Plants that make feed, plaster and chemicals buy powder in sacks, and people lift those sacks from pallets and tip them into a slitting hopper all day. It is heavy, dusty work. We need a palletizing industrial robot arm, with its own stand and sack gripper, that takes filled sacks from the pallets round it, carries them to the hopper, tilts and shakes them empty, and lets go. The sacks are paper or woven plastic and are scrapped afterwards, so the gripper may damage them.

The arm works indoors behind a fence. Powder must not reach gears, plugs or electronics. Drives and controls stand in a separate cabinet, whose cables end behind the arm. If power fails, the arm must hold still, and staff must be able to free a trapped person by hand.

We build machines and have an iron foundry. The foundry takes at most twelve risers and twelve chills on one casting. We plan 1,000 arms a year.

| Need | Target |
|---|---|
| Payload, gripper included | 130 kg |
| Heaviest sack | 50 kg |
| Reach, swing axis to wrist centre | 3.2 m |
| Sack tops, up to 2.4 m from the swing axis | 0.3 to 1.8 m above floor |
| Lift above the stack before swinging | 0.4 m |
| Swing | 300° at 90°/s or more |
| Tilt over the hopper | 25° each way |
| Rate | 6 sacks a minute |
| Supply | 400 V, 2.7 kW on average; air at 6 bar |
| Floor space of the standing part, without plugs | 1.5 × 1.5 m |
| Mass, all included | 2,300 kg at most |
| Tool face | ISO 9409-1-160-11-M12 |

The designer's answer:

**How many axes, and how high**

The tilt settles the layout. A four-axis palletizer with parallel links keeps its flange level by construction, so it can't tip a sack 25° over a hopper. I take six axes in series: swing, shoulder, elbow, roll, bend and turn.

The shoulder lies 320 mm in front of the swing axis, the lower arm is 1,280 mm long, and the wrist centre lies 1,592 mm ahead of the elbow and 200 above it, which is 1,605 mm in a straight line. With the shoulder at its 85° limit the reach is 320 + 1,275 + 1,605 = 3,200 mm.

Height comes next. The gripper's face hangs 722 mm below the wrist centre (200 to the flange, 36 of swivel, 486 of gripper). To hold that face 0.4 m above a 1.8 m stack, the wrist must be at 2.92 m. With the base on the floor the shoulder is at 0.78 m, and the wrist would be 2.99 m away from it; the two links give 2.88 m. On a 725 mm pedestal the distance falls to 2.52 m. The lowest sack at 2.4 m is still in range, with the shoulder at about 55°.

**The shoulder can't carry this alone**

Arm and payload at full stretch pull on the shoulder with an estimated 13.3 kNm. A 32 Nm motor would need a ratio of 13,300 / (32 × 0.8) = 520, and at 4,200 rpm that leaves 48°/s. A counterweight for 7.5 kNm on a 0.8 m lever weighs 960 kg and breaks the mass limit.

So a spring balancer pulls on a pin 180 mm behind the shoulder. Three nested coil springs give about 27 kN with the arm upright, where the pull passes through the axis and does nothing. At 85° they give 42.5 kN on a 177 mm lever, which is 7.5 kNm. The drive keeps about 5.8 kNm. The rod's weakest section is its 26.6 mm thread relief: 42,500 / 556 = 76 MPa, swinging by ±14 where an M30 thread endures about ±40. The springs' life at up to 835 MPa is to be tested.

**Six drives**

All motors are bought 400 V servos with resolver and brake. Five axes use cycloidal reducers, whose own bearings carry the next link; at the bend, a roller bearing on the far side helps. I count 0.8 efficiency for them and 0.92 for plain spur gears.

- Swing: 32 Nm × 203 × 0.8 = 5,200 Nm, capped at the reducer's 4,900, with 12,000 at peak. I estimate 2,000 kg m² with the full load 2.4 m out; reaching 100°/s in 0.4 s takes 8,700 Nm.
- Shoulder: 32 × 275 × 0.8 = 7,040 Nm, capped at the reducer's 7,000, against 5,830. At 90°/s the motor turns at 4,125 of its 4,200 rpm, so there is no speed left over.
- Elbow: 26 × 256.5 × 0.8 = 5,335 Nm, capped at 4,900. With the tool pointing down, holding takes about 4,430. With the tool stretched out and the load 300 mm beyond the flange it takes about 5,070.
- Roll: 16 × 90 × 0.92 = 1,325 Nm against 130 × 9.81 × 0.5 = 640.
- Bend: 8.6 × 195.5 × 0.8 = 1,345 Nm, capped at the reducer's 1,320, against the same 640.
- Turn: 6.4 × 129 × 0.8 = 660 Nm against 380 for a load 0.3 m off centre.

Roll has two spur stages beside its spindle, which stays hollow. I could drive the wrist from the elbow through concentric shafts, but they would fill the spindle's 76 mm bore, which the gripper's cable and air hose need. Motors 5 and 6 therefore sit in the wrist. They weigh 16 kg together and cost about 230 Nm at the elbow, 5% of its rating. The bend axis has its spur gears ahead of the reducer, which divides their play by 81.

**Links of cast iron**

The links are hollow, with reducer seats, cable ways and screw wells inside. At 1,000 a year, sand casting in ductile iron suits them, with milling for the seats. The forearm shows why I don't use aluminium. At its rear neck, 164 mm outside and 144 inside, the payload causes 2.29 kNm / 175,600 mm³ = 13 MPa. Notched ductile iron endures about 120, so strength is no issue, but the same tube in aluminium would bend 2.4 times as far.

Beside the pilots of the reducers and the forearm, a dowel in a slot sets the angle; two round fits would fight over the distance between them. The gear and wrist covers are A356 from a gravity die, and flat covers are laser-cut sheet. The arm's spur gears, except the two centre gears bought with their reducers, are 16MnCr5, hobbed, hardened and ground.

The pedestal is a welded S235 octagon. I take 45 kNm of overturning in an emergency stop, an estimate still to be tested. The worst of the eight M24 base bolts on their 800 mm circle then sees 4 × 45 / (8 × 0.8) = 28 kN, and the worst of the eight floor anchors about 20 kN before the weight helps.

**Holding a sack**

Suction leaks on woven plastic and in dust. Since the sacks are scrapped, I hook them. Two shafts carry four curved 10 mm stainless spikes each, and an air cylinder turns each shaft through rack and pinion. The curve is an arc about the shaft, so each spike follows its own hole and the sack's weight pulls through the shaft instead of turning it back. The spikes reach 59 mm below the sole.

The cylinder's 630 N on a 30 mm pinion radius gives 630 × 30 / 95 / 4 = 50 N at each point. The points taper to 0.8 mm, which I estimate needs 18 to 25 N to pierce. A 50 kg sack bends each spike with 61 N × 95 mm, or 59 MPa. Bistable valves keep the spikes where they are if the current fails.

**Cables and dust**

The harness enters behind the base and rises through an 84 mm tube in the swing axis, climbs inside the lower arm, crosses the elbow through a 44 mm tube, and enters the spindle from behind in an open bow. Through swing and elbow it is a loose bundle, 925 and 885 mm between clamps, so that it can twist. A bought swivel passes air and four wires to the gripper. Gaskets, lip seals and split grommets close the rooms of gears and boards. The motors' plugs stand outside them or in the wrist, which is open through the spindle, and must be ordered dust-tight.

Two boards sit behind a cover on the frame. One reads the resolvers; the other has six sunken brake buttons, live only while a key switch in the cabinet is turned. On mains alone they would be dead in a power failure, so a 24 V battery of 7 Ah in the cabinet, kept charged, must feed them through that switch; the model doesn't have it yet. The two largest brakes together draw 1.6 A; even at half its capacity the battery holds them open for 3.5 / 1.6 = 2.2 hours.

**Putting it together**

The swing reducer, frame and base are joined first and set on the pedestal. Then come the shoulder drive, the lower arm, the balancer (closed under a press), the elbow with its gears, and the forearm. The harness is drawn in before the bench-built wrist goes on. For service, four screws in the balancer's lid push its piston forward against the springs, so that the eye pin comes out unloaded.

**Check against the brief**

- Payload 130 kg: not surely met for torque. Tilted 25°, the elbow takes 4,430 + 640 × sin 25° = 4,700 of its 4,900 Nm, so the castings must be weighed; the tilting load on the reducers' bearings is to be tested. With the tool stretched out the elbow misses by 3% in a standing hold (5,070 against 4,900 Nm). That stays open: it needs a larger elbow reducer, or the buyer's consent to only pass through that pose, which isn't in yet.
- 50 kg sack: met for load, 90 of 130 kg with a gripper of about 40 kg; piercing, and the hold while shaking, to be tested.
- Reach: met, 3,200 mm, with nothing to spare.
- Pick heights and lift: met, needing 2.52 of 2.88 m.
- Swing: met, 340° at 100°/s.
- Tilt: met with the hopper 1.5 to 2.4 m from the swing axis; the bend axis reaches about 116° of its 120° at the highest lift.
- Six sacks a minute, 2.7 kW on average: to be tested.
- 400 V and 6 bar: met, with 400 V motors, and 754 N from the 40 mm cylinder against 630 counted.
- Floor space: met, 1.28 × 1.31 m.
- Mass: met by estimate, 2,030 kg.
- Tool face: met, eleven M12 threads and a dowel hole on a 160 mm circle.
- Holding: brakes on all six axes; to be tested.
- Freeing by hand: missed for someone under the arm. Each brake has a button, which the cabinet's battery is to feed for two hours or more, but a freed elbow sinks with 4,430 / 1.6 = 2,800 N, too much to lift. The shoulder and elbow motors need a hand crank.
- Dust: to be tested.
- Twelve risers and twelve chills on one casting: missed by the frame.

Besides the elbow's torque and the missing cranks and battery, two weak spots remain. Position is measured only at the motors, so gear play and wind-up go unseen; how far the gripper strays must be worked out from the gears' play and the reducers' stiffness. The frame casting keeps some 35 to 52 mm masses that feed through 23 mm, and within twelve risers and chills I can't reach them all, so a first casting gets sectioned. Before the pattern is made, a solidification calculation with the foundry must show which of those masses to core out, and which of the walls that feed them to thicken, until the twelve of each suffice. The model doesn't have these changes yet.

design.py (build123d, millimetres) builds the pieces and their assembly, and ends with product, the parts list, where each made piece names the folder of its shop programs. Part 1 of 5:

FILE: design.py
"""Six-axis arm of 130 kg and 3.2 m for emptying sacks, on its pedestal, with a spike gripper."""
import math
from bisect import bisect
from collections import namedtuple
from functools import cache
from itertools import accumulate

from build123d import *


X, Y, Z, V = Vector(1, 0, 0), Vector(0, 1, 0), Vector(0, 0, 1), Vector
Cut = namedtuple("Cut", "name kind up at d depth more")
Round = namedtuple("Round", "outside inside", defaults=[()])  # steps (diameter, length) from z = 0 upward
Gear = namedtuple("Gear", "module teeth start end shift backlash", defaults=[0, 0.02])  # shift and backlash in modules
Motor = namedtuple("Motor", "side length circle screw pilot shaft reach key")
Reducer = namedtuple("Reducer", "flange body carrier bore length flange_from flange_to circle count screw out_circle out_count out_screw dowel_circle nose carrier_dowel_angle case_dowel_angle",
                     defaults=[10, 0, 0])
Clamp = namedtuple("Clamp", "bore length height pitch")
Socket = namedtuple("Socket", "thread poles rise reach")

# ---------------------------------------------------------------- axes and pose
PEDESTAL_HEIGHT = 725
SHOULDER = V(320, 0, 780)
LOWER_ARM, ELBOW_OFFSET, FOREARM, FLANGE_REACH = 1280, 200, 1592, 200
POSE = {1: 1, 2: 0, 3: -3, 4: 0, 5: 93, 6: 0}
RANGE = {1: (-170, 170), 2: (-65, 85), 3: (-180, 70), 4: (-300, 300), 5: (-120, 120), 6: (-360, 360)}

# ---------------------------------------------------------------- shop sizes
STOCK, END_STOCK = 4, 6  # on machined faces of castings, and at the thick end of a drafted one
LEAD_IN, EDGE = 1, 0.5  # chamfers of seats and of turned edges
TIGHT, SNUG, PLAY = 0.04, 0.02, 0.06  # on the shaft: press fit, bearing seat, running fit
SEAT_FIT, LIGHT_FIT, GEAR_FIT = 0.03, 0.01, 0.03  # interference of a large and of a small bearing in its seat, and of a ground gear on its shaft
CORD, GROOVE_DEPTH, GROOVE_WIDTH = 3, 2.3, 4.1  # O-rings
GASKET, GASKET_SHEET = 1, 1.2  # squeezed, and as cut
DOWEL, DOWEL_DEPTH = 8, 10  # in each of the two pieces
SLOT_FLOAT = 1  # of a dowel in its slot, each way
PITCH = {3: 0.5, 4: 0.7, 5: 0.8, 6: 1, 8: 1.25, 10: 1.5, 12: 1.75, 16: 2, 20: 2.5, 24: 3}
CLEAR = {3: 3.4, 4: 4.5, 5: 5.5, 6: 6.6, 8: 9, 10: 11, 12: 13.5, 16: 17.5, 24: 26}

# ---------------------------------------------------------------- bought units
LARGE = Motor(180, 255, 200, 12, 114, 32, 60, 10)  # axes 1 and 2
MOTOR_3 = Motor(142, 320, 165, 10, 110, 24, 50, 8)
MOTOR_4 = Motor(142, 205, 165, 10, 110, 28, 60, 0)  # its shaft is bored for the pinion
MOTOR_5 = Motor(110, 190, 130, 8, 95, 19, 35, 6)
MOTOR_6 = Motor(104, 234, 115, 6, 80, 19, 35, 6)
MOTOR_FLANGE, MOTOR_CAP, MOTOR_PILOT = 14, 46, 4
MOTOR_RING = {LARGE: 120, MOTOR_3: 120, MOTOR_4: 120, MOTOR_5: 100, MOTOR_6: 85}  # bore of the O-ring under the flange
POWER_M23, POWER_M17 = Socket(23, 6, 22, 26), Socket(17, 7, 18, 22)  # 630 V with leading earth: phases and brake
FEEDBACK_M12 = Socket(12, 8, 18, 20)  # resolver and thermistor
REDUCER_1 = Reducer(520, 440, 390, 130, 135, 50, 90, 484, 24, 12, 336, 18, 16, 360, carrier_dowel_angle=10)  # its dowel lies outside the centre gear
REDUCER_2 = Reducer(395, 335, 290, 56, 140, 25, 60, 367, 24, 12, 190, 16, 16, 250)
REDUCER_3 = Reducer(335, 280, 236, 68, 137, 40, 72, 310, 20, 12, 170, 20, 12, 208, 22)
REDUCER_5 = Reducer(220, 186, 156, 32, 76, 33, 53, 204, 16, 8, 116, 12, 10, 76, case_dowel_angle=180)
REDUCER_6 = Reducer(180, 146, 120, 32, 70, 30, 52, 164, 12, 8, 76, 8, 10, 76, carrier_dowel_angle=22.5)
REDUCER_3_HOLE = (55, 60)  # it is of the solid three-crank kind; the cable tube takes the hole that is meant for the input shaft
REDUCER_5_SINK = 12  # its carrier is screwed right through, from behind
REDUCER_BACK = 14  # reducer 6 carries its motor
REDUCER_RINGS = {REDUCER_1: (435, 140), REDUCER_2: (330, 85), REDUCER_3: (275, 85), REDUCER_5: (181, 140), REDUCER_6: (141, 40)}  # O-rings of case and carrier
CASE_RING = 8  # from the flange
RATIO = {1: 33, 2: 275, 3: 57, 5: 81, 6: 129}  # of the bought stages
BEARINGS = {"32026": (130, 200, 45), "32022": (110, 170, 38), "NJ2203 C3": (17, 40, 16), "NU1920 C3": (100, 140, 20), "3204 C3": (20, 47, 20.6), "BS2-2208-2RS": (40, 80, 28)}
LAY_BEARING, FORK_BEARING, IDLER_BEARING, BALANCER_BEARING = "NJ2203 C3", "NU1920 C3", "3204 C3", "BS2-2208-2RS"
LAY_BORE, _, LAY_WIDTH = BEARINGS[LAY_BEARING]  # its inner rings go in on the layshaft, past the teeth of the large wheel
SEAL_95, SEAL_50, SEAL_150, SEAL_100 = (95, 120, 12), (50, 62, 7), (150, 200, 15), (100, 120, 7)
TRUNK_CLAMP, BOW_CLAMP, TOOL_CLAMP = Clamp(23, 50, 36, 33), Clamp(18, 50, 36, 33), Clamp(11, 34, 22, 20)  # DIN 3015
CLAMP_WIDTH = 30
# Inside a link, a clamp is first closed on the harness over its plate; the plate is then drawn in and screwed on from outside
CLAMP_PLATE, CLAMP_PLATE_PITCH, CLAMP_SEAT = (66, 50, 10), 50, 35
GROMMET_HOLE, GROMMET_LENGTH = 50, 20

# ---------------------------------------------------------------- gears
CENTRE_GEAR_1, PINION_1 = Gear(2, 160, 143, 167), Gear(2, 26, 0, 34)
CENTRE_GEAR_3, PINION_3 = Gear(1.5, 126, 141, 161), Gear(1.5, 28, 0, 24)
WHEEL_4, LAY_PINION = Gear(2, 140, 5, 43, -0.3), Gear(2, 14, LAY_WIDTH + 36, LAY_WIDTH + 78, 0.3)
LAY_WHEEL, PINION_4 = Gear(1.5, 108, 15, 31, -0.4), Gear(1.5, 12, 0, 20, 0.4)
WHEEL_5, IDLER, PINION_5 = Gear(2, 70, 4, 14), Gear(2, 88, 3.5, 13.5), Gear(2, 29, 0, 12)  # ahead of the reducer, which divides their play by its ratio
SPIKE_PINION = Gear(2, 30, 0, 20, backlash=0.05)


# ================================================================ places and features
def on(at, up=Z, turn=0):
    """The place whose z points along up."""
    return Plane(V(at), x_dir=Y if abs(up.X) > 0.01 else X, z_dir=up).location * Rot(0, 0, turn)


def spread(at, up, pairs):
    return [(on(at, up) * Pos(u, v)).position for u, v in pairs]


def polar(radius, angle):
    return radius * math.cos(math.radians(angle)), radius * math.sin(math.radians(angle))


def ring(at, up, circle, count, start=0):
    return spread(at, up, [polar(circle / 2, start + 360 * k / count) for k in range(count)])


def corners(u, v):
    return [(u, v), (-u, v), (-u, -v), (u, -v)]


def shifted(points, by):
    return [p + by for p in points]


def listed(at):
    return [V(p) for p in at] if isinstance(at, list) else [V(at)]


def faced(name, up, at, d, spigot=0, height=STOCK + 2):
    """A round machined face through at; a spigot may stay standing on it."""
    return Cut(name, "face", up, listed(at), d, height, spigot)


def padded(name, up, at, outline, height=STOCK + 2):
    """A machined face of any outline."""
    return Cut(name, "pad", up, listed(at), 0, height, outline)


def walled(name, up, at, length, height):
    """An upright face that looks along -x and rises from at; it runs out with the end mill's radius."""
    return Cut(name, "wall", up, listed(at), 20, height, length)


def bored(name, up, at, d, depth):
    """A seat with its lead-in."""
    return Cut(name, "bore", up, listed(at), d, depth, None)


def seated(name, up, at, size, depth=0):
    """The seat of a bearing's outer ring."""
    _, outside, width = BEARINGS[size]
    return bored(name, up, at, outside - (SEAT_FIT if outside > 50 else LIGHT_FIT), depth or width)


def spotted(name, up, at, d, height=12):
    return Cut(name, "spot", up, listed(at), d, height, None)


def drilled(name, up, at, d, depth):
    return Cut(name, "drill", up, listed(at), d, depth, None)


def reamed(name, up, at, d, depth):
    return Cut(name, "ream", up, listed(at), d, depth, None)


def dowelled(name, up, at):
    return reamed(f"{name} dowel", up, at, DOWEL, DOWEL_DEPTH + 1)


def slotted(name, up, at, angle=0, d=DOWEL, depth=DOWEL_DEPTH + 1):
    """A dowel's seat that points at the pilot or at the other dowel: it sets the angle, and leaves their distance free."""
    return Cut(f"{name} dowel slot", "slot", up, listed(at), d + SNUG, depth, angle)


def zero_mark(axis, up, at):
    """One of two holes, on both sides of a joint, that a two-pin gauge enters only at the axis's zero."""
    return reamed(f"zero of axis {axis}", up, at, DOWEL, 8)


def tapped(name, up, at, d, depth, pitch=None):
    return Cut(name, "tap", up, listed(at), d, depth, pitch or PITCH[d])


def keyseat(name, at, width, depth, length):
    """DIN 6885 seat on the +x or -x side of a shaft along z."""
    return Cut(name, "key", X if at[0] > 0 else -X, listed(at), width, depth, length)


def spun(points, place=Location()):
    """(radius, z) points turned about z."""
    return Solid.revolve(Face(Wire.make_polygon([(r, 0, z) for r, z in points])), 360, Axis.Z).moved(place)


def key_outline(seat):
    r = seat.d / 2
    return belt((0, r - seat.more / 2, r), (0, seat.more / 2 - r, r))


def slot_outline(slot):
    return Rot(0, 0, slot.more) * belt((-SLOT_FLOAT, 0, slot.d / 2), (SLOT_FLOAT, 0, slot.d / 2))


def cutter(cut):
    r, depth = cut.d / 2, cut.depth
    if cut.kind == "pad":
        return Solid.extrude(cut.more.face(), Z * depth)
    if cut.kind == "wall":
        return Solid.extrude(belt((-r, -cut.more / 2, r), (-r, cut.more / 2, r)).face(), Z * depth)
    if cut.kind == "key":
        return Solid.extrude((Pos(Z) * key_outline(cut)).face(), -Z * (depth + 1))
    if cut.kind == "slot":
        return Solid.extrude((Pos(Z) * slot_outline(cut)).face(), -Z * (depth + 1))
    if cut.kind in ("face", "spot"):
        inner = (cut.more or 0) / 2
        return spun([(inner, 0), (r, 0), (r, depth), (inner, depth)])
    if cut.kind == "bore":
        return spun([(0, -depth), (r, -depth), (r, -LEAD_IN), (r + LEAD_IN, 0), (0, 0)])
    if cut.kind in ("drill", "ream"):
        return spun([(0, -depth), (r, -depth), (r, 1), (0, 1)])
    core, run_out = r - cut.more / 2, 3 * cut.more
    return spun([(0, -depth - run_out), (core, -depth - run_out), (core, -depth), (r, -depth), (r, 1), (0, 1)])


def machine(cuts):
    """Takes faces, seats and holes out of the part that is being built."""
    for cut in cuts:
        add([cutter(cut).moved(on(p, cut.up)) for p in cut.at], mode=Mode.SUBTRACT)


def boss(at, up, d, length, mode=Mode.ADD, draft=0):
    top = d / 2 - length * math.tan(math.radians(draft))
    add([spun([(0, 0), (d / 2, 0), (top, length), (0, length)], on(p, up)) for p in listed(at)], mode=mode)


def hollow(at, up, d, length):
    boss(at, up, d, length, Mode.SUBTRACT)


def slab(sketch, at, up, length, mode=Mode.ADD, edge=0):
    """A sketch extruded from at along up; edge rounds its far rim."""
    solid = Solid.extrude(sketch.face(), Z * length)
    if edge:
        solid = solid.fillet(edge, solid.faces().sort_by(Axis.Z)[-1].edges())
    add(solid.moved(on(at, up)), mode=mode)


def oblong(width, height, radius):
    with BuildSketch() as sketch:
        RectangleRounded(width, height, radius) if radius else Rectangle(width, height)
    return sketch.sketch


def disc(d):
    with BuildSketch() as sketch:
        Circle(d / 2)
    return sketch.sketch


def octagon(side, corner):
    with BuildSketch() as sketch:
        Rectangle(side, side)
        chamfer(sketch.vertices(), corner)
    return sketch.sketch


def outline(points, radius=0):
    with BuildSketch() as sketch:
        Polygon(*points, align=None)
        if radius:
            fillet(sketch.vertices(), radius)
    return sketch.sketch


def mirrored(half):
    """Points on the -y side, completed on the +y side."""
    return half + [(x, -y) for x, y in reversed(half)]


def belt(first, second, grow=0):
    """The outline round two circles (x, y, radius)."""
    (a, ra), (b, rb) = ((V(x, y), r + grow) for x, y, r in (first, second))
    way = (b - a).normalized()
    lean = math.degrees(math.acos((ra - rb) / (b - a).length))
    left, right = way.rotate(Axis.Z, lean), way.rotate(Axis.Z, -lean)
    with BuildSketch() as sketch:
        with BuildLine():
            ThreePointArc(a + left * ra, a - way * ra, a + right * ra)
            Line(a + right * ra, b + right * rb)
            ThreePointArc(b + right * rb, b + way * rb, b + left * rb)
            Line(b + left * rb, a + left * ra)
        make_face()
    return sketch.sketch


def contour(steps, way):
    """(radius, z) along turned steps, with the outer corners chamfered. way: 1 outside, -1 inside."""
    points, z = [], 0
    for k, (d, length) in enumerate(steps):
        r = d / 2
        first, last = (d > 0 and (not 0 <= j < len(steps) or way * (d - steps[j][0]) > 3 * EDGE) for j in (k - 1, k + 1))
        points += [(r - way * EDGE, z), (r, z + EDGE)] if first else [(r, z)]
        z += length
        points += [(r, z - EDGE), (r - way * EDGE, z)] if last else [(r, z)]
    return points


def turned(shape):
    """Half the section of a turned piece, in the XZ plane."""
    inside = shape.inside or [(0, sum(length for _, length in shape.outside))]
    return Plane.XZ * outline(contour(shape.outside, 1) + contour(inside, -1)[::-1])


def tip(gear):
    return gear.module * (gear.teeth + 2 + 2 * gear.shift)


def centres(a, b):
    return a.module * (a.teeth + b.teeth) / 2


def meshed(a, turn, toward, b):
    """How far gear b is turned when it lies in the direction toward from gear a."""
    return toward + 180 + (180 + (toward - turn) * a.teeth) / b.teeth


def toothed(gear):
    """Involute teeth of 20 degrees, one of them on +x."""
    m, count, pressure = gear.module, gear.teeth, math.radians(20)
    base, top = m * count / 2 * math.cos(pressure), tip(gear) / 2
    root, involute = top - 2.25 * m, lambda a: math.tan(a) - a
    thick = (math.pi / 2 + 2 * gear.shift * math.tan(pressure) - gear.backlash) / count + involute(pressure)
    half = lambda r: math.degrees(thick - involute(math.acos(min(base / r, 1))))
    low = max(root, base)
    foot = half(root) + math.degrees(min(0.55 * (low - root), m * math.sqrt(count) / 20) / root)  # the fillet that the hob leaves
    radii, edges = [low + (top - low) * f for f in (0, 0.12, 0.35, 0.65, 1)], []
    for k in range(count):
        mid, pitch = 360 * k / count, 360 / count
        rise, fall = ([V(polar(r, mid + way * half(r))) for r in radii] for way in (-1, 1))
        feet = [V(polar(root, mid + a)) for a in (-foot, foot, pitch / 2, pitch - foot)]
        flanks = [Edge.make_spline(f) if count < 40 else Edge.make_three_point_arc(*f[::2]) for f in (rise, fall)]
        edges += [*flanks, Edge.make_three_point_arc(rise[-1], V(polar(top, mid)), fall[-1]), Edge.make_three_point_arc(*feet[1:])]
        edges += [Edge.make_tangent_arc(flank[0], -flank[0], end) for flank, end in zip((rise, fall), feet) if base > root]
    return Face(Wire(edges))


def cut_teeth(gear):
    gaps = Face(Wire.make_circle(tip(gear) / 2 + 2), [toothed(gear).outer_wire()])
    add(Solid.extrude(gaps, Z * (gear.end - gear.start)).moved(Pos(0, 0, gear.start)), mode=Mode.SUBTRACT)


def keyway(width, top, start, length, mode=Mode.SUBTRACT):
    slab(oblong(top, width, 0), (top / 2, 0, start), Z, length, mode)


def bend_k(thickness, radius):
    return 0.38 if radius <= thickness else 0.43


def legs(thickness, radius, bends, far=5000):
    """Each leg's place, and where it starts and ends in the flat. bends: (x of the bend line, angle; + is up)."""
    place, start, out = Location(), -far, []
    for line, angle in [*bends, (far, 0)]:
        half, height = math.radians(abs(angle)) * (radius + bend_k(thickness, radius) * thickness) / 2, thickness + radius if angle > 0 else -radius
        out.append((place, start, line - half, Axis((line - half, 0, height), (0, -math.copysign(1, angle), 0)), abs(angle)))
        place, start = place * Pos(line - half, 0, height) * Rot(0, -angle, 0) * Pos(-line - half, 0, -height), line + half
    return out


def fold(flat, thickness, radius, bends):
    strip = lambda a, b: flat.face() & Face(Wire.make_polygon([(a, -1000), (b, -1000), (b, 1000), (a, 1000)]))
    solids = []
    for place, start, end, axis, angle in legs(thickness, radius, bends):
        solids += [Solid.extrude(leg, Z * thickness).moved(place) for leg in strip(start, end).faces()]
        if angle:
            box = strip(end, end + 1).bounding_box()
            across = Face(Wire.make_polygon([(end, y, z) for y, z in ((box.min.Y, 0), (box.max.Y, 0), (box.max.Y, thickness), (box.min.Y, thickness))]))
            solids.append(Solid.revolve(across, angle, axis).moved(place))
    add(solids)


def section(x, y0, y1, z0, z1, above, below, mid, slope):
    """A link's outline across x, widest at the height mid. above, below: 2 is an ellipse, 6 nearly square."""
    y, half, edges = (y0 + y1) / 2, (y1 - y0) / 2, []
    for high, power in ((z1 - mid, above), (z0 - mid, below)):
        lean = min(slope * abs(high), 0.6 * half)
        turns = [k * math.pi / 400 for k in range(401)]
        rise = [abs(math.sin(t)) ** (2 / power) if 0 < k < 400 else 0 for k, t in enumerate(turns)]
        fine = [V(x, y + (half - lean * r) * math.copysign(abs(math.cos(t)) ** (2 / power), math.cos(t)), mid + high * r) for t, r in zip(turns, rise)]
        run = [0, *accumulate((b - a).length for a, b in zip(fine, fine[1:]))]
        spots = [(bisect(run, s := run[-1] * k / 12) - 1, s) for k in range(1, 12)]
        points = [fine[0], *(fine[i] + (fine[i + 1] - fine[i]) * ((s - run[i]) / (run[i + 1] - run[i])) for i, s in spots), fine[-1]]
        ways = [V(0, -lean, way * high).normalized() * (run[-1] / 12) for way in (1, -1)]
        edges.append(Edge.make_spline(points, ways, parameters=list(range(13)), scale=False))
    return Wire(edges)


def evened(rows, count):
    """Rows at even steps, on curves that pass through the given ones and never overshoot them."""
    steps = [math.hypot(b[0] - a[0], max(abs(v - u) for u, v in zip(a[1:5], b[1:5]))) for a, b in zip(rows, rows[1:])]
    rates = [[(v - u) / h for u, v in zip(a, b)] for a, b, h in zip(rows, rows[1:], steps)]
    slopes = [rates[0], *([2 * p * q / (p + q) if p * q > 0 else 0 for p, q in zip(a, b)] for a, b in zip(rates, rates[1:])), rates[-1]]
    out = []
    for i in range(count):
        s, k = i * sum(steps) / (count - 1), 0
        while k < len(steps) - 1 and s > steps[k]:
            s, k = s - steps[k], k + 1
        t, h = s / steps[k], steps[k]
        out.append([(1 + 2 * t) * (1 - t) ** 2 * a + t * (1 - t) ** 2 * h * p + t * t * (3 - 2 * t) * b + t * t * (t - 1) * h * q
                    for a, b, p, q in zip(rows[k], rows[k + 1], slopes[k], slopes[k + 1])])
    return out


def sculpted(rows, count, at=Plane.XY, draft=2):
    """A smooth solid through rows (x, y0, y1, z0, z1, fullness above, fullness below, widest line)."""
    rows = evened(rows, count)
    near = [(rows[max(k - 1, 0)], rows[min(k + 1, count - 1)]) for k in range(count)]
    steep = [min(math.hypot(1, max(abs(b[1] - a[1]), abs(b[2] - a[2])) / (b[0] - a[0])), 4) for a, b in near]
    return Solid.make_loft([at * section(*row, math.tan(math.radians(draft)) * s) for row, s in zip(rows, steep)])


def motor_seat(name, motor, at, up):
    return [bored(f"{name} pilot", up, at, motor.pilot, MOTOR_PILOT + 1),
            tapped(f"{name} screws", up, ring(at, up, motor.circle, 4, 45), motor.screw, 19)]


def case_screws(reducer, at, up):
    return ring(at, up, reducer.circle, reducer.count, 180 / reducer.count)


def carrier_screws(reducer, at, up):
    return ring(at, up, reducer.out_circle, reducer.out_count)


def case_dowel_at(reducer):
    return V(polar(reducer.circle / 2, reducer.case_dowel_angle))


def carrier_dowel_at(reducer):
    return V(polar(reducer.dowel_circle / 2, reducer.carrier_dowel_angle))


def case_dowel(reducer, at, up):
    return slotted("reducer", up, (on(at, up) * Pos(case_dowel_at(reducer))).position, reducer.case_dowel_angle)


def carrier_dowel(reducer, at, up):
    return slotted("carrier", up, (on(at, up) * Pos(carrier_dowel_at(reducer))).position, reducer.carrier_dowel_angle)


def under_clamp(place, depth=0):
    """The underside of a clamp's plate, or a place below it."""
    return place * Pos(0, 0, -TRUNK_CLAMP.height / 2 - CLAMP_PLATE[2] - depth)


def plate_screws(place):
    return [(under_clamp(place, CLAMP_SEAT) * Pos(way * CLAMP_PLATE_PITCH / 2, 0)).position for way in (1, -1)]


def clamp_holes(name, clamp, place):
    """Tapped holes under a clamp. Its place has x along the cable and z away from the pad."""
    feet = [(place * Pos(0, way * clamp.pitch / 2, -clamp.height / 2)).position for way in (1, -1)]
    return tapped(name, Plane(place).z_dir, feet, 6, 16)


def oil_holes(up, at, depth):
    return tapped("oil plugs", up, at, 16, depth, 1.5)


def laid(at, along, up):
    return Plane(V(at), x_dir=along, z_dir=up).location


def length_of(shape):
    return sum(length for _, length in shape.outside)


O = V(0, 0, 0)

# ================================================================ pedestal
PEDESTAL_SIDE, PEDESTAL_CORNER, PEDESTAL_WALL = 980, 140, 10
FLOOR_PLATE, TOP_PLATE, WELD_LAND = 30, 50, 10
FOOT_SEAT = 48  # what is left of the top plate under the four feet, milled in one plane after welding
WALL_HEIGHT = PEDESTAL_HEIGHT - FLOOR_PLATE - FOOT_SEAT
WALL_FACE = PEDESTAL_SIDE / 2 - WELD_LAND
WALL_RADIUS, WALL_CORNER = 12, 134
WALLS = [Rot(0, 0, a) * laid((0, (WALL_CORNER - 2 * WALL_FACE) / math.sqrt(2), FLOOR_PLATE + WALL_HEIGHT / 2), -X, Y) for a in (45, 225)]
DIAGONALS, FEET = (45, 135, 225, 315), (53, 127, 233, 307)
ANCHORS = [V(635, way * 135, FLOOR_PLATE).rotate(Axis.Z, a) for a in FEET for way in (-1, 1)]
BASE_CIRCLE = 800
BASE_FEET = [V(polar(BASE_CIRCLE / 2, a)) for a in DIAGONALS]
BASE_BOLTS = [V(polar(BASE_CIRCLE / 2, a + way * 7.5)) for a in DIAGONALS for way in (-1, 1)]
BASE_DOWELS = [V(polar(450, a)) for a in DIAGONALS[::2]]
HOOD_AT, HOOD_SHEET, HOOD_EARS = V(-WALL_FACE, 165, 105), 3, 152
HOOD_BENDS = [(68, 140)]
FLOOR_PLATE_CUTS = [drilled("anchor holes", Z, ANCHORS, CLEAR[24], FLOOR_PLATE)]
TOP_PLATE_CUTS = [faced("foot seats", Z, shifted(BASE_FEET, Z * FOOT_SEAT), 186, height=TOP_PLATE - FOOT_SEAT + 1)]
LIFTING_HOLES = tapped("lifting eyes", Z, ring(Z * TOP_PLATE, Z, 600, 4), 10, TOP_PLATE)
TOP_PLATE_JIG = [tapped("base bolts", Z, shifted(BASE_BOLTS, Z * FOOT_SEAT), 24, FOOT_SEAT),
                 reamed("dowels", Z, shifted(BASE_DOWELS, Z * FOOT_SEAT), 20, 26)]
WALL_CUTS = [tapped("hood screws", V(1, 0, 1).normalized(), [(WALLS[0].inverse() * Pos(HOOD_AT + Y * y)).position for y in (HOOD_EARS, -HOOD_EARS)], 8, PEDESTAL_WALL)]


def make_floor_plate():
    with BuildPart() as plate:
        with BuildSketch():
            add(octagon(PEDESTAL_SIDE + 2 * WELD_LAND, PEDESTAL_CORNER))
            with Locations([Rot(0, 0, a) * Pos(570, 0) for a in FEET]):
                RectangleRounded(230, 440, 95)
                with Locations((155, 0)):
                    RectangleRounded(150, 60, 8)
            RectangleRounded(840, 840, 200, mode=Mode.SUBTRACT)
        extrude(amount=FLOOR_PLATE)
        machine(FLOOR_PLATE_CUTS)
    return plate.part


def pedestal_wall_flat():
    """Half the wall, from one corner round to the opposite one, and its bends."""
    side, slant = 2 * (WALL_FACE - WALL_CORNER), WALL_CORNER * math.sqrt(2)
    loss = 2 * (WALL_RADIUS + PEDESTAL_WALL) * math.tan(math.pi / 8) - math.pi / 4 * (WALL_RADIUS + bend_k(PEDESTAL_WALL, WALL_RADIUS) * PEDESTAL_WALL)
    *lines, length = accumulate([(slant - loss) / 2, side - loss, slant - loss, side - loss, (slant - loss) / 2])
    return Pos(length / 2, 0) * oblong(length, WALL_HEIGHT, 0), [(x, 45) for x in lines]


def make_pedestal_wall():
    flat, bends = pedestal_wall_flat()
    with BuildPart() as wall:
        fold(flat, PEDESTAL_WALL, WALL_RADIUS, bends)
        machine(WALL_CUTS)
    return wall.part


def top_plate_blank():
    with BuildPart() as plate:
        extrude(octagon(PEDESTAL_SIDE, PEDESTAL_CORNER), TOP_PLATE)
        Hole(250)
    return plate.part


def make_top_plate():
    with BuildPart() as plate:
        add(top_plate_blank())
        machine([LIFTING_HOLES, *TOP_PLATE_CUTS, *TOP_PLATE_JIG])
    return plate.part


def cable_hood_flat():
    with BuildSketch() as flat:
        add(outline(mirrored([(-22, -180), (22, -180), (22, -132), (280, -132)]), 5))
        with GridLocations(0, 2 * HOOD_EARS, 1, 2):
            Circle(CLEAR[8] / 2, mode=Mode.SUBTRACT)
    return flat.sketch


def make_cable_hood():
    with BuildPart() as hood:
        fold(cable_hood_flat(), HOOD_SHEET, HOOD_SHEET, HOOD_BENDS)
    return hood.part


# ================================================================ base
BASE_TOP, REDUCER_1_FACE, BASE_CEILING, FOOT_TOP, BASE_GAP = 206, 200, 170, 50, 8
BOX_REAR, BOX_BOTTOM, BOX_TOP, BOX_HALF, PLATE_SEAT = -675, 50, 200, 310, -655
BOX_PLAN = [(BOX_REAR, -BOX_HALF), (-500, -BOX_HALF), (-400, -200)]
BOX_OPENING = [(-630, -284), (-514, -284), (-414, -174), (-374, -174)]
BULKHEAD = on((-362, 0, 105), -X)  # it shuts the connector box off from the open underside
COVER_FRONT, COVER_SHEET, PLATE_SHEET = -345, 3, 6
COVER_SCREWS = [V(x, y, BOX_TOP) for x, y in mirrored([(-643, -100), (-643, -297), (-510, -297), (-405, -187), (-360, -90)])]
PLATE_AT, PLATE, PLATE_WINDOW = V(PLATE_SEAT, 0, 125), (550, 146, 6), (490, 100, 12)
PLATE_SCREWS = [(u, v) for u in (-260, -90, 90, 260) for v in (-62, 62)]
POWER_SOCKET, POWER_SCREWS = (-195, 0), corners(35, 28)
SIGNAL_SOCKET, TOOL_SOCKET, AIR_INLET, EARTH_STUD = (20, 0), (85, 0), (140, 0), (-90, 20)
STOP_PIN_AT, STOP_PIN_SEAT = V(-318, 0, BOX_TOP), (46, 64)
BASE_CLAMP = laid(BULKHEAD.position - X * 58, X, Z)
BASE_EARTH = V(-540, -215, 86)
BOX_DRAINS, DRAIN = [V(-600, y, BOX_BOTTOM + 12) for y in (-240, 240)], 9
BASE_DRAINS = [V(*polar(478, a), FOOT_TOP + STOCK) for a in DIAGONALS] + BOX_DRAINS
CABLE_TUBE_1 = Round([(110 + 2 * TIGHT, 16), (128, 8), (95, 208)], [(84, 232)])
STOP_PIN = Round([(STOP_PIN_SEAT[0] + 2 * TIGHT, STOP_PIN_SEAT[1]), (52, 118)])
BASE_CUTS = [
    faced("feet", -Z, BASE_FEET, 184),
    spotted("carrier screw seats", -Z, carrier_screws(REDUCER_1, Z * BASE_CEILING, Z), 28),
    reamed("dowel", -Z, BASE_DOWELS[0], 20, 28), slotted("pedestal", -Z, BASE_DOWELS[1], -DIAGONALS[0], 20, 28),
    faced("top of the tower", Z, Z * BASE_TOP, 440),
    faced("stop pin seat", Z, STOP_PIN_AT, 96),
    padded("cover face", Z, Z * BOX_TOP, outline(mirrored([(BOX_REAR - 2, -BOX_HALF - 2), (BOX_PLAN[1][0], -BOX_HALF - 2), (COVER_FRONT + 2, BOX_PLAN[-1][1] - 12)]))),
    bored("carrier pilot", Z, Z * BASE_TOP, REDUCER_1.carrier, BASE_TOP - REDUCER_1_FACE),
    bored("cable tube collar", Z, Z * REDUCER_1_FACE, 130, 8),
    bored("cable tube seat", Z, Z * (REDUCER_1_FACE - 8), 110, 27),
    bored("stop pin hole", Z, STOP_PIN_AT, STOP_PIN_SEAT[0], STOP_PIN_SEAT[1] + 1),
    spotted("bolt seats", Z, shifted(BASE_BOLTS, Z * FOOT_TOP), 46, 20),
    drilled("bolt holes", Z, shifted(BASE_BOLTS, Z * FOOT_TOP), CLEAR[24], FOOT_TOP),
    drilled("carrier screws", Z, carrier_screws(REDUCER_1, Z * REDUCER_1_FACE, Z), CLEAR[16], 34), carrier_dowel(REDUCER_1, Z * REDUCER_1_FACE, Z),
    tapped("cover screws", Z, COVER_SCREWS, 6, 13),
    *(walled("plate seat", up, PLATE_AT - up, PLATE[0] + 2, 80) for up in (-Z, Z))]
BASE_JIG = [drilled("drain holes", Z, BASE_DRAINS, DRAIN, 60), clamp_holes("clamp", TRUNK_CLAMP, BASE_CLAMP),
            tapped("plate screws", -X, spread(PLATE_AT, -X, PLATE_SCREWS), 6, 13), tapped("earth screw", Z, BASE_EARTH, 6, 13), zero_mark(1, -Y, (0, -276, 160))]


@cache
def base_casting():
    with BuildPart() as base:
        with BuildSketch(Plane.XZ) as tower:
            Polygon((0, BASE_GAP), (360, BASE_GAP), (354, 78), (285, 112), (268, 198), (0, 198), align=None)
            fillet(tower.vertices().filter_by(lambda v: v.X > 1 and v.Y > 20), 28)
        revolve()
        boss(Z * 190, Z, 430, BASE_TOP + STOCK - 190)
        for angle in DIAGONALS:  # feet, each with a rib between its bolts
            slab(Rot(0, 0, angle) * Pos(370, 0) * oblong(260, 190, 70), Z * BASE_GAP, Z, FOOT_TOP + STOCK - BASE_GAP, edge=10)
            boss((*polar(BASE_CIRCLE / 2, angle), -STOCK), Z, 176, 20)
            rib = Solid.extrude((Plane.XZ.offset(-23) * outline([(240, 30), (462, 30), (462, 60), (262, 182), (240, 182)])).face(), -Y * 46)
            add(rib.fillet(16, rib.edges().filter_by(lambda e: e.center().Z > 40 and e.center().X > 245)).rotate(Axis.Z, angle))
        slab(outline(mirrored(BOX_PLAN + [(-120, BOX_PLAN[-1][1])]), 12), Z * BOX_BOTTOM, Z, BOX_TOP + STOCK - BOX_BOTTOM)
        slab(oblong(60, PLATE[0] + 28, 8), (PLATE_SEAT - STOCK - 30, 0, 0), Z, 300, Mode.SUBTRACT)
        hollow([p for p in ring(Z * 184, Z, 505, REDUCER_1.count, 7.5) if p.X > -110], Z, 32, 30)  # scallops under the reducer's screws
        # rooms of tower and connector box
        ceiling = BASE_CEILING - 3
        revolve(Plane.XZ * outline([(0, -10), (310, -10), (310, 22), (338, 34), (336, 64), (270, 97), (252, ceiling), (51, ceiling), (51, 220), (0, 220)]), mode=Mode.SUBTRACT)
        slab(outline(mirrored([(-631, -297), (-505, -297), (-405, -187), (-130, -187)]), 14), Z * (BOX_BOTTOM + 12), Z, 100, Mode.SUBTRACT)
        slab(outline(mirrored(BOX_OPENING), 14), Z * 150, Z, 70, Mode.SUBTRACT)
        slab(oblong(*PLATE_WINDOW), PLATE_AT - X * 10, X, 50, Mode.SUBTRACT)
        slab(oblong(380, 110, 0), BULKHEAD.position + Z * 7, X, GROMMET_LENGTH - 6)
        boss(BULKHEAD.position, X, GROMMET_HOLE + 18, GROMMET_LENGTH)
        hollow(BULKHEAD.position, X, GROMMET_HOLE, GROMMET_LENGTH)
        boss(BASE_EARTH, -Z, 22, 30)
        boss(STOP_PIN_AT + Z * STOCK, -Z, 90, STOP_PIN_SEAT[1] + STOCK)
        hollow(STOP_PIN_AT + Z * STOCK, -Z, STOP_PIN_SEAT[0] - 2 * STOCK, STOP_PIN_SEAT[1] + STOCK)
        slab(oblong(40, 70, 8), BASE_CLAMP.position - Z * TRUNK_CLAMP.height / 2, -Z, 28)
    return base.part


def make_base():
    with BuildPart() as base:
        add(base_casting())
        machine(BASE_CUTS + BASE_JIG)
    return base.part


def make_base_cover():
    with BuildPart() as cover:
        extrude(outline(mirrored(BOX_PLAN + [(COVER_FRONT, BOX_PLAN[-1][1])]), 12), COVER_SHEET)
        with Locations([(p.X, p.Y) for p in COVER_SCREWS]):
            Hole(CLEAR[6] / 2)
    return cover.part


def flat_gasket(outside, opening, holes, screw=6):
    with BuildPart() as gasket:
        extrude(outside, GASKET_SHEET)
        extrude(opening, GASKET_SHEET, mode=Mode.SUBTRACT)
        with Locations(holes):
            Hole(CLEAR[screw] / 2)
    return gasket.part


def make_base_gasket():
    plan = [(PLATE_SEAT, -BOX_HALF), *BOX_PLAN[1:], (COVER_FRONT, BOX_PLAN[-1][1])]
    return flat_gasket(outline(mirrored(plan), 12), outline(mirrored(BOX_OPENING), 14), [(p.X, p.Y) for p in COVER_SCREWS])


def make_plate_gasket():
    return flat_gasket(oblong(*PLATE), oblong(*PLATE_WINDOW), PLATE_SCREWS)


def plate_top(*pairs):
    return [(u, v, PLATE_SHEET) for u, v in pairs]


CONNECTOR_PLATE_CUTS = [
    tapped("power socket", Z, shifted(listed(plate_top(*POWER_SCREWS)), V(POWER_SOCKET)), 4, PLATE_SHEET),
    tapped("signal socket", Z, plate_top(SIGNAL_SOCKET), 20, PLATE_SHEET, 1.5),
    tapped("tool socket and air inlet", Z, plate_top(TOOL_SOCKET, AIR_INLET), 16, PLATE_SHEET, 1.5),
    tapped("earth screw", Z, plate_top(EARTH_STUD), 6, PLATE_SHEET)]


def make_connector_plate():
    with BuildPart() as plate:
        extrude(oblong(*PLATE), PLATE_SHEET)
        slab(oblong(56, 46, 4), POWER_SOCKET, Z, PLATE_SHEET, Mode.SUBTRACT)
        with Locations(PLATE_SCREWS):
            Hole(CLEAR[6] / 2)
        machine(CONNECTOR_PLATE_CUTS)
    return plate.part


def make_cable_tube_1():
    with BuildPart() as tube:
        revolve(turned(CABLE_TUBE_1))
    return tube.part


def make_stop_pin():
    with BuildPart() as pin:
        revolve(turned(STOP_PIN))
    return pin.part


# ================================================================ turning frame
FRAME_FOOT = REDUCER_1_FACE + REDUCER_1.flange_to
FOOT_DIAMETER, DECK_UNDER, DECK, DRUM_DIAMETER = 570, 378, 402, 456
MOTOR_1_ANGLE = 140
MOTOR_1_AT = V(*polar(centres(CENTRE_GEAR_1, PINION_1), MOTOR_1_ANGLE), 410)
MOTOR_2_AT = SHOULDER + Y * 26
REDUCER_2_FACE = -150
CASE_2_AT = SHOULDER + Y * (REDUCER_2_FACE + REDUCER_2.flange_to)
COLUMN = {370: [(-85, 272), (150, -100), (265, -100), (205, 195)], 480: [(-50, 268), (140, -100), (405, -100), (350, 205)],
          620: [(10, 215), (122, -88), (505, -88), (465, 155)], 780: [(82, 115), (104, -82), (540, -82), (528, 62)],
          930: [(190, 30), (190, -76), (450, -76), (450, 20)]}
COLUMN_ROOM = {DECK: [(-25, 245), (158, -84), (285, -84), (228, 182)], 480: [(-12, 246), (150, -84), (386, -84), (336, 191)],
               600: [(34, 202), (136, -72), (472, -72), (438, 149)]}
COLUMN_ATTIC = {585: [(34, 204), (140, -70), (240, -70), (240, 172)], 725: [(76, 128), (128, -66), (190, -66), (190, 114)]}
# The room reaches up into both flanks of motor 2's well
COLUMN_BAYS = [{585: [(350, 20), (450, 20), (428, 152), (350, 166)], 720: [(440, 20), (510, 20), (496, 88), (440, 92)]},
               {700: [(106, 20), (185, 20), (185, 122), (76, 136)], 795: [(114, 20), (180, 20), (180, 82), (112, 84)]}]
CRADLE_ROOM = {370: [(-225, -140), (-120, -200), (-110, -42), (-240, -42)], 440: [(-300, -325), (-128, -335), (-124, -27), (-315, -27)],
               545: [(-392, -405), (-222, -405), (-222, -19), (-392, -19)]}
BALANCER_PIVOT = V(-350, -215, 655)
EAR_INNER, EAR_OUTER, EAR_DIAMETER = 180, 222, 170  # from the balancer's middle
CRADLE = {335: (-225, -70, -190, -30), 440: (-345, -105, -360, -8), 550: (-415, -205, -428, 0), 655: (-430, -270, -431, 1)}
PIVOT_CIRCLE = 84
BOARD_FACE, BOARD_BOSS, BOARD_WINDOW = V(230, 235, 508), (228, 204, 30), (184, 160, 12)
BOARD_COVER_SCREWS = corners(103, 60) + corners(40, 91)
FRAME_CLAMP, SHOULDER_CLAMP = laid((55, 0, 525), X + Z, Z - X), laid((335, -120, 480), -Y, Z)
PEG_RADIUS, PEG_DIAMETER, BUFFER = 235, 46, (40, 20)
# mouths of the four ways into the boards' room, and their lengths
TRUNK_WAYS = [(FRAME_CLAMP * on(X * 18, -X), 110), (SHOULDER_CLAMP * on(X * -18, X), 30)]
MOTOR_WAYS = [(on((8, MOTOR_1_AT.Y, 490), Z - X), 85), (on((195, 206, 636), V(2, 1, 2).normalized()), 95)]
OIL_1 = [V(-30, -235, DECK - 2)]  # beside the centre gear: the oil of axis 1 is filled and sucked off here
OIL_2 = [MOTOR_2_AT + Z * 108, MOTOR_2_AT + V(30, 0, -105)]
# the arm's peg meets a buffer one degree beyond each end of the range
BUFFERS_2 = [Pos(SHOULDER) * Rot(0, end + way, 0) * on((way * (PEG_DIAMETER / 2 + BUFFER[1]), -114, PEG_RADIUS), X * -way) for end, way in zip(RANGE[2], (-1, 1))]
EARS = [(BALANCER_PIVOT + up * EAR_OUTER, up) for up in (Y, -Y)]
FRAME_CUTS = [
    faced("foot", -Z, Z * FRAME_FOOT, FOOT_DIAMETER + 6),
    bored("reducer 1 pilot", -Z, Z * FRAME_FOOT, REDUCER_1.body, 30),
    faced("seal boss", -Z, Z * DECK_UNDER, 150),
    bored("seal seat", -Z, Z * DECK_UNDER, *SEAL_95[1:]),
    tapped("reducer 1 screws", -Z, case_screws(REDUCER_1, Z * FRAME_FOOT, Z), 12, 25), case_dowel(REDUCER_1, Z * FRAME_FOOT, -Z),
    padded("motor 1 face", Z, MOTOR_1_AT, oblong(190, 190, 24)),
    *motor_seat("motor 1", LARGE, MOTOR_1_AT, Z),
    spotted("oil plug seat", Z, OIL_1, 24), oil_holes(Z, OIL_1, 24),
    faced("reducer 2 face", -Y, CASE_2_AT, 408),
    bored("reducer 2 pilot", -Y, CASE_2_AT, REDUCER_2.body, 30),
    tapped("reducer 2 screws", -Y, case_screws(REDUCER_2, CASE_2_AT, Y), 12, 25), case_dowel(REDUCER_2, CASE_2_AT, -Y),
    faced("motor 2 face", Y, MOTOR_2_AT, 254),
    *motor_seat("motor 2", LARGE, MOTOR_2_AT, Y), oil_holes(Y, OIL_2, 33),
    padded("board cover face", Y, BOARD_FACE, oblong(BOARD_BOSS[0] + 6, BOARD_BOSS[1] + 6, BOARD_BOSS[2]), 10),
    tapped("board cover screws", Y, spread(BOARD_FACE, Y, BOARD_COVER_SCREWS), 6, 14),
    *[cut for at, up in EARS for cut in (faced("ear", up, at, 120), bored("pivot pin seat", up, at, 56, EAR_OUTER - EAR_INNER + 1),
                                         tapped("pivot pin screws", up, ring(at, up, PIVOT_CIRCLE, 4, 45), 8, 19))]]
FRAME_JIG = [clamp_holes("clamp over axis 1", TRUNK_CLAMP, FRAME_CLAMP), clamp_holes("clamp under the shoulder", TRUNK_CLAMP, SHOULDER_CLAMP),
             *[tapped("buffer", Plane(place).z_dir, place.position, 8, 16) for place in BUFFERS_2],
             zero_mark(1, -Y, (0, -FOOT_DIAMETER / 2, FRAME_FOOT + 16)), zero_mark(2, Z, CASE_2_AT + V(0, 20, DRUM_DIAMETER / 2))]


def stacked(levels, radius):
    """A loft through outlines at their heights."""
    return Solid.make_loft([(Pos(0, 0, z) * outline(points, radius)).wire() for z, points in levels.items()])


def trough(grow=0):
    return Solid.extrude(belt((0, -42, EAR_INNER), (0, 300, EAR_INNER), grow).face(), Z * 800).moved(Pos(BALANCER_PIVOT) * Rot(0, -10, 0) * on(X * -400, X))


def cradle():
    """The fork that reaches round the balancer."""
    with BuildPart() as fork:
        add(stacked({z: [(x0, y0), (x1, y0), (x1, y1), (x0, y1)] for z, (x0, x1, y0, y1) in CRADLE.items()}, 45))
        for at, up in EARS:
            slab(disc(EAR_DIAMETER), BALANCER_PIVOT, up, EAR_OUTER - 2, edge=22)
            boss(at + up * STOCK, -up, 112, 20)
        add(trough(), mode=Mode.SUBTRACT)
    return fork.part


def column_room():
    with BuildPart() as room:
        add(stacked(COLUMN_ROOM, 20))
        for levels in (COLUMN_ATTIC, *COLUMN_BAYS):
            add(stacked(levels, 16))
        hollow(SHOULDER - Y * 120, Y, 448, 166)
        boss(MOTOR_2_AT - Y, Y, 302, 200, Mode.SUBTRACT, draft=-8)
        slab(oblong(*BOARD_BOSS), BOARD_FACE + Y * 20, -Y, 46, Mode.SUBTRACT)
        slab(oblong(*BOARD_WINDOW), BOARD_FACE + Y * 10, -Y, 120)
    return room.part

@cache
def frame_casting():
    with BuildPart() as frame:
        slab(disc(FOOT_DIAMETER), Z * (FRAME_FOOT - STOCK), Z, DECK - FRAME_FOOT + STOCK, edge=22)
        slab(oblong(90, 50, 8), (295, 0, FRAME_FOOT + 7), Z, 45)  # meets the stop pin
        slab(oblong(184, 184, 22), MOTOR_1_AT + Z * STOCK, -Z, 60)
        add(stacked(COLUMN, 35))
        slab(disc(DRUM_DIAMETER), CASE_2_AT + Y * 3, Y, 137, edge=38)
        boss(CASE_2_AT - Y * STOCK, Y, 402, 20)
        add(cradle())
        slab(oblong(*BOARD_BOSS), BOARD_FACE + Y * STOCK, -Y, 150, edge=25)
        for place, inward in zip(BUFFERS_2, (-1, 1)):
            slab(belt((0, 0, 23), (75, 30 * inward, 18)).moved(Pos(0, 0, -42)), place.position, Plane(place).z_dir, 42)
        for mouth, length in TRUNK_WAYS + MOTOR_WAYS:
            boss(mouth.position, -Plane(mouth).z_dir, GROMMET_HOLE + 18, length - 12)
        boss(MOTOR_2_AT - Y, Y, 274, 180, Mode.SUBTRACT, draft=-8)
        boss(MOTOR_2_AT + Y * STOCK, -Y, 248, 10)
        # gear rooms
        hollow(Z * (FRAME_FOOT - 10), Z, REDUCER_1.body - 2 * STOCK, 50)
        hollow(Z * (FRAME_FOOT + 28), Z, REDUCER_1.body + 6, 10)
        slab(disc(FOOT_DIAMETER - 40), Z * (FRAME_FOOT + 36), Z, DECK_UNDER - FRAME_FOOT - 34, Mode.SUBTRACT, edge=14)
        add(stacked(CRADLE_ROOM, 30) - trough(14), mode=Mode.SUBTRACT)
        boss(Z * (DECK_UNDER - STOCK), Z, 144, 10)
        hollow(Z * 360, Z, 102, 60)
        hollow(MOTOR_1_AT + Z * 10, -Z, 66, 50)
        hollow(CASE_2_AT - Y * 10, Y, REDUCER_2.body - 2 * STOCK, 50)
        hollow(CASE_2_AT + Y * 28, Y, REDUCER_2.body + 6, 10)
        add(spun([(0, 36), (210, 36), (210, 106), (196, 122), (168, 122), (150, 86), (0, 86)], on(CASE_2_AT, Y)), mode=Mode.SUBTRACT)
        hollow(MOTOR_2_AT + Y * 10, -Y, 66, 50)
        # room for the boards, and the ways of the harness
        add(column_room(), mode=Mode.SUBTRACT)
        extrude(FRAME_CLAMP * oblong(CLAMP_WIDTH + 5, TRUNK_CLAMP.length + 6, 6), TRUNK_CLAMP.height / 2 + 2, both=True, mode=Mode.SUBTRACT)
        saddle = (FRAME_CLAMP * Pos(0, 35, -TRUNK_CLAMP.height / 2)).position
        slab(outline([(-16, -16), (-6, -115), (60, -115), (60, 16), (16, 16)]), saddle, -Y, 70)
        slab(oblong(70, 54, 8), SHOULDER_CLAMP.position + V(0, 7, -TRUNK_CLAMP.height / 2), -Z, 28)
        for mouth, length in TRUNK_WAYS + MOTOR_WAYS:
            hollow((mouth * Pos(0, 0, 1)).position, -Plane(mouth).z_dir, GROMMET_HOLE, length)
    return frame.part


def make_frame():
    with BuildPart() as frame:
        add(frame_casting())
        machine(FRAME_CUTS + FRAME_JIG)
    return frame.part


# The boards hang on spacers behind their cover; its y points down
BOARD_SHEET, BOARD, SPACER = 4, 1.6, 7
BRAKE_BOARD, BRAKE_BOARD_AT = (76, 122), V(49, -15)
MEASURING_BOARD, MEASURING_BOARD_AT = (94, 122), V(-40, -15)
BRAKE_BOARD_HOLES = [(x, y) for x in (-33, 33) for y in (-56, -10, 56)]
MEASURING_BOARD_HOLES = [(x, y) for x in (-42, 42) for y in (-56, 0, 56)]
BUTTON_GRID, BUTTON_MIDDLE = [(x, y) for y in (-18, 18) for x in (-24, 0, 24)], V(0, -10)
BUTTONS = shifted(listed(BUTTON_GRID), BRAKE_BOARD_AT + BUTTON_MIDDLE)
BUTTON_GUARD, FINGER_HOLE, GUARD_SCREWS = (84, 72, 10), 18, [(-12, 0), (12, 0)]  # the buttons lie sunk in it
BATTERY, BATTERY_Y, BATTERY_EARS = (104, 26, 28), 63, 60
SPACERS = shifted(listed(BRAKE_BOARD_HOLES), BRAKE_BOARD_AT) + shifted(listed(MEASURING_BOARD_HOLES), MEASURING_BOARD_AT)
BATTERY_SCREWS = [V(way * BATTERY_EARS, BATTERY_Y) for way in (1, -1)]
BOARD_COVER_CUTS = [tapped("board and battery screws", Z, shifted(SPACERS + BATTERY_SCREWS, Z * BOARD_SHEET), 3, BOARD_SHEET),
                    tapped("guard screws", Z, shifted(listed(GUARD_SCREWS), BRAKE_BOARD_AT + BUTTON_MIDDLE + Z * BOARD_SHEET), 4, BOARD_SHEET)]
BUTTON_GUARD_CUTS = [drilled("screw holes", Z, shifted(listed(GUARD_SCREWS), Z * BUTTON_GUARD[2]), CLEAR[4], BUTTON_GUARD[2])]


def make_board_cover():
    with BuildPart() as cover:
        extrude(oblong(*BOARD_BOSS), BOARD_SHEET)
        with Locations(BOARD_COVER_SCREWS):
            Hole(CLEAR[6] / 2)
        with Locations(BUTTONS):
            Hole(6)
        machine(BOARD_COVER_CUTS)
    return cover.part


def make_board_gasket():
    return flat_gasket(oblong(*BOARD_BOSS), oblong(*BOARD_WINDOW), BOARD_COVER_SCREWS)


def make_button_guard():
    with BuildPart() as guard:
        extrude(oblong(*BUTTON_GUARD[:2], 8), BUTTON_GUARD[2])
        with Locations(BUTTON_GRID):
            Hole(FINGER_HOLE / 2)
        machine(BUTTON_GUARD_CUTS)
    return guard.part


def make_brake_board():
    with BuildPart() as board:
        extrude(oblong(*BRAKE_BOARD, 0), BOARD)
        with Locations(BRAKE_BOARD_HOLES):
            Hole(1.6)
    return board.part


def make_measuring_board():
    with BuildPart() as board:
        extrude(oblong(*MEASURING_BOARD, 0), BOARD)
        with Locations(MEASURING_BOARD_HOLES):
            Hole(1.6)
    return board.part


KEY_RISE = 3  # of a motor's key over its shaft
PINION_1_BLANK = Round([(tip(PINION_1), PINION_1.end)], [(LARGE.shaft - GEAR_FIT, PINION_1.end)])
PINION_3_BLANK = Round([(tip(PINION_3), PINION_3.end)], [(MOTOR_3.shaft - GEAR_FIT, PINION_3.end)])


def key_top(shaft):
    return shaft / 2 + KEY_RISE + 0.3


def make_pinion_1():
    with BuildPart() as pinion:
        revolve(turned(PINION_1_BLANK))
        keyway(LARGE.key, key_top(LARGE.shaft), 0, PINION_1.end)
        cut_teeth(PINION_1)
    return pinion.part


# ================================================================ balancer
BALANCER_LEVER = 180
BALANCER_TILT = math.degrees(math.atan2(SHOULDER.Z - BALANCER_PIVOT.Z, SHOULDER.X - BALANCER_PIVOT.X))
EYE_REACH = math.hypot(SHOULDER.Z - BALANCER_PIVOT.Z, SHOULDER.X - BALANCER_PIVOT.X) - BALANCER_LEVER
SHELL_DIAMETER, SHELL_BORE, SHELL_FLANGE, SHELL_REAR, SHELL_FRONT, SHELL_NOSE = 330, 308, 364, -150, 410, 414
SHELL_BOSS, PIVOT_SEAT, LID_CIRCLE, LID_RIM = 174, 24, 338, 18
ROD_DIAMETER, ROD_SHANK, EYE_SHANK, EYE_DIAMETER, EYE_WIDTH = 45, 555, 76, 112, 40
ROD_PLAY = 0.1  # before it is chromed, and before the press fit of the guide closes the front bush
NUT_FACE, NUT_WELL, PISTON_HUB = EYE_REACH - EYE_SHANK - ROD_SHANK, 26, 30
PISTON_REAR = NUT_FACE - NUT_WELL
# Wire, outside, coils, free length; the middle one is wound left-handed. They are hot-coiled, set and shot-peened, for 835 MPa.
# They pull with 27 kN upright and 43 kN at full reach, where they take 7500 Nm off axis 2
OUTER_SPRING, MIDDLE_SPRING, INNER_SPRING = SPRINGS = (27, 282, 8, 870), (21, 214, 11, 860), (17, 158, 14, 730)
SPRING_SEAT, SPRING_STEP = 379, 6  # steps in the shell and on the piston centre each spring
SPRING_SEATS = [SPRING_SEAT + k * SPRING_STEP for k in range(len(SPRINGS))]
PISTON = Round([(248, 8), (284, 10), *zip([outside - 2 * wire - 2 for wire, outside, *_ in SPRINGS], [SPRING_STEP] * 2 + [12]), (80, 14)], [(70, NUT_WELL), (32, PISTON_HUB)])
SPRING_FITTED = SPRING_SEAT - PISTON_REAR - sum(length for _, length in PISTON.outside[:2])
ROD_TAIL, ROD_THREAD, ROD_PITCH, ROD_RELIEF, RELIEF_RADIUS = 36, 30, 2, (26.6, 6), 1
ROD = Round([(ROD_THREAD, ROD_TAIL + 4), ROD_RELIEF, (32 - PLAY, 20), (ROD_DIAMETER - ROD_PLAY, ROD_SHANK - PISTON_HUB), ROD_RELIEF, (ROD_THREAD, 26)])
# The guide reaches far into the shell, with a bush at each end, so that the rod carries the piston clear of the wall
ROD_BUSH, WIPER, GUIDE_SEAT = (ROD_DIAMETER, 50, 30), (ROD_DIAMETER, 58, 7), (66, 58)
ROD_GUIDE = Round([(62, 252), (GUIDE_SEAT[0] + 2 * TIGHT, GUIDE_SEAT[1]), (76, 6)], [ROD_BUSH[1:], (47, 249), ROD_BUSH[1:], WIPER[1:]])
PIN_DIAMETER, _, PIN_BEARING = BEARINGS[BALANCER_BEARING]
PIVOT_PIN = Round([(PIN_DIAMETER + LIGHT_FIT, 27), (48, 2), (56 - PLAY / 2, 41.8), (106, 10)])
EYE_SPACER = Round([(50, 10.5)], [(PIN_DIAMETER + 0.2, 10.5)])  # the mean length: each is parted off to suit its side of the cast clevis
EYE_PIN, EYE_PIN_CIRCLE = Round([(PIN_DIAMETER - SNUG, 100), (78, 8)]), 62
NIPPLE_WAY = X.rotate(Axis.Z, 135)  # where the pull hardly bends the ring
EYE_NIPPLE = NIPPLE_WAY * EYE_DIAMETER / 2 + Z * EYE_WIDTH / 2
LID_SCREWS = ring(X * SHELL_REAR, -X, LID_CIRCLE, 8, 22.5)
SHELL_CUTS = [
    faced("lid face", -X, X * SHELL_REAR, SHELL_FLANGE + 6), bored("lid pilot", -X, X * SHELL_REAR, SHELL_BORE + 6, 8),
    tapped("lid screws", -X, LID_SCREWS, 10, 20),
    faced("nose", X, X * SHELL_NOSE, 104), bored("rod guide seat", X, X * SHELL_NOSE, GUIDE_SEAT[0], GUIDE_SEAT[1] + 1),
    *[cut for up in (Y, -Y) for cut in (faced("pivot boss", up, up * SHELL_BOSS, 118), seated("pivot bearing seat", up, up * SHELL_BOSS, BALANCER_BEARING, PIVOT_SEAT),
                                        drilled("relief for the inner ring", up, up * (SHELL_BOSS - PIVOT_SEAT), 68, 6))]]
SHELL_JIG = [drilled("vents", X, ring(X * SHELL_FRONT, X, 166, 8, 22.5), 8, 30)]
LID_HOLLOW = [(0, 26), (78, 26), (84, 22), (128, 22), (148, -8)]
LID_CUTS = [faced("joint face", -Z, O, SHELL_FLANGE + 6, SHELL_BORE + 5.7, 12), faced("spigot", -Z, Z * -5, SHELL_BORE + 10),
            spotted("screw seats", Z, ring(Z * (LID_RIM - 5), Z, LID_CIRCLE, 8, 22.5), 18, 16)]
# Four screws in the vents jack the piston, so that the eye pin goes in and out free of load
LID_JIG = [drilled("screw holes", Z, ring(Z * LID_RIM, Z, LID_CIRCLE, 8, 22.5), CLEAR[10], 28), tapped("vents", Z, ring(Z * 32, Z, 200, 4), 10, 10)]
EYE_CUTS = [seated("bearing seat", Z, Z * EYE_WIDTH, BALANCER_BEARING, (EYE_WIDTH + PIN_BEARING) / 2), drilled("shoulder", Z, Z * (EYE_WIDTH - PIN_BEARING) / 2, 72, 6)]
EYE_JIG = [tapped("rod thread", -X, (-EYE_SHANK, 0, EYE_WIDTH / 2), ROD_THREAD, 40, ROD_PITCH), tapped("grease nipple", NIPPLE_WAY, EYE_NIPPLE, 6, 17)]
PIVOT_PIN_CUTS = [drilled("screw holes", Z, ring(Z * length_of(PIVOT_PIN), Z, PIVOT_CIRCLE, 4, 45), CLEAR[8], 10)]
EYE_PIN_CUTS = [drilled("screw holes", Z, ring(Z * 108, Z, EYE_PIN_CIRCLE, 4, 45), CLEAR[6], 8)]


def balancer_shell_outside():
    r, flange, rear = SHELL_DIAMETER / 2, SHELL_FLANGE / 2, SHELL_REAR - STOCK
    with BuildPart() as shell:
        with BuildSketch() as half:
            Polygon((rear - 2, SHELL_BORE / 2), (rear - 2, 0), (SHELL_NOSE + 5, 0), (SHELL_NOSE + 5, GUIDE_SEAT[0] / 2 - STOCK), (SHELL_NOSE + 2, 46), (SHELL_FRONT + 2, 50), (SHELL_FRONT - 8, 132), (SHELL_FRONT - 42, r),
                    (rear + 48, r), (rear + 34, flange), (rear + 2, flange), align=None)
            fillet(half.vertices().filter_by(lambda v: 100 < v.Y <= r and v.X > rear), 16)
        revolve(axis=Axis.X)
        for up in (Y, -Y):
            boss(up * 140, up, 116, SHELL_BOSS + STOCK - 140, draft=5)
            boss(up * (SHELL_BOSS + STOCK), -up, BEARINGS[BALANCER_BEARING][1] - 6, PIVOT_SEAT, Mode.SUBTRACT, draft=2)  # the bearing's seat is cast hollow
    return shell.part


def balancer_shell_room():
    r, core, hub = SHELL_BORE / 2, GUIDE_SEAT[0] / 2 - STOCK, SHELL_NOSE - GUIDE_SEAT[1]
    steps = [(x - rise, outside / 2 + 1 + rise / 6) for x, (_, outside, *_) in zip(SPRING_SEATS[::-1], SPRINGS[::-1]) for rise in (0, SPRING_STEP)]
    with BuildPart() as room:
        revolve(outline([(-280, 0), (500, 0), (500, core), (hub, core), (hub, 45), (SPRING_SEATS[-1], 47), *steps, (SPRING_SEAT - 26, r), (-280, r)]), Axis.X)
        for up in (Y, -Y):
            hollow(up * 146, up, 92, 14)
    return room.part


@cache
def balancer_shell_casting():
    with BuildPart() as shell:
        add(balancer_shell_outside())
        add(balancer_shell_room(), mode=Mode.SUBTRACT)
    return shell.part


def make_balancer_shell():
    with BuildPart() as shell:
        add(balancer_shell_casting())
        machine(SHELL_CUTS + SHELL_JIG)
    return shell.part


@cache
def balancer_lid_casting():
    r = SHELL_FLANGE / 2
    with BuildPart() as lid:
        revolve(Plane.XZ * outline([*LID_HOLLOW, (160, -8), (161, -3), (r, -3), (r - 1, LID_RIM - 3), (r - 4, LID_RIM), (156, LID_RIM), (136, 32), (88, 32), (82, 36), (0, 36)]))
    return lid.part


def make_balancer_lid():
    with BuildPart() as lid:
        add(balancer_lid_casting())
        machine(LID_CUTS + LID_JIG)
    return lid.part


def make_balancer_rod():
    with BuildPart() as rod:
        revolve(turned(ROD))
        fillet(rod.edges().filter_by(GeomType.CIRCLE).filter_by(lambda e: abs(2 * e.radius - ROD_RELIEF[0]) < 0.01), RELIEF_RADIUS)
    return rod.part


def make_piston():
    with BuildPart() as piston:
        revolve(turned(PISTON))
    return piston.part


def rod_eye_blank():
    with BuildPart() as eye:
        with BuildSketch() as sketch:
            Circle(EYE_DIAMETER / 2)
            Rectangle(EYE_SHANK, 48, align=(Align.MAX, Align.CENTER))
            fillet(sketch.vertices().filter_by(lambda v: -EYE_DIAMETER / 2 < v.X < -10), 20)
        extrude(amount=EYE_WIDTH)
    return eye.part


def make_rod_eye():
    with BuildPart() as eye:
        add(rod_eye_blank())
        machine(EYE_CUTS + EYE_JIG)
    return eye.part


def coil(wire, outside, *_):
    with BuildPart() as spring:
        extrude(disc(outside), SPRING_FITTED)
        Hole(outside / 2 - wire)
    return spring.part


def make_outer_spring():
    return coil(*OUTER_SPRING)


def make_middle_spring():
    return coil(*MIDDLE_SPRING)


def make_inner_spring():
    return coil(*INNER_SPRING)
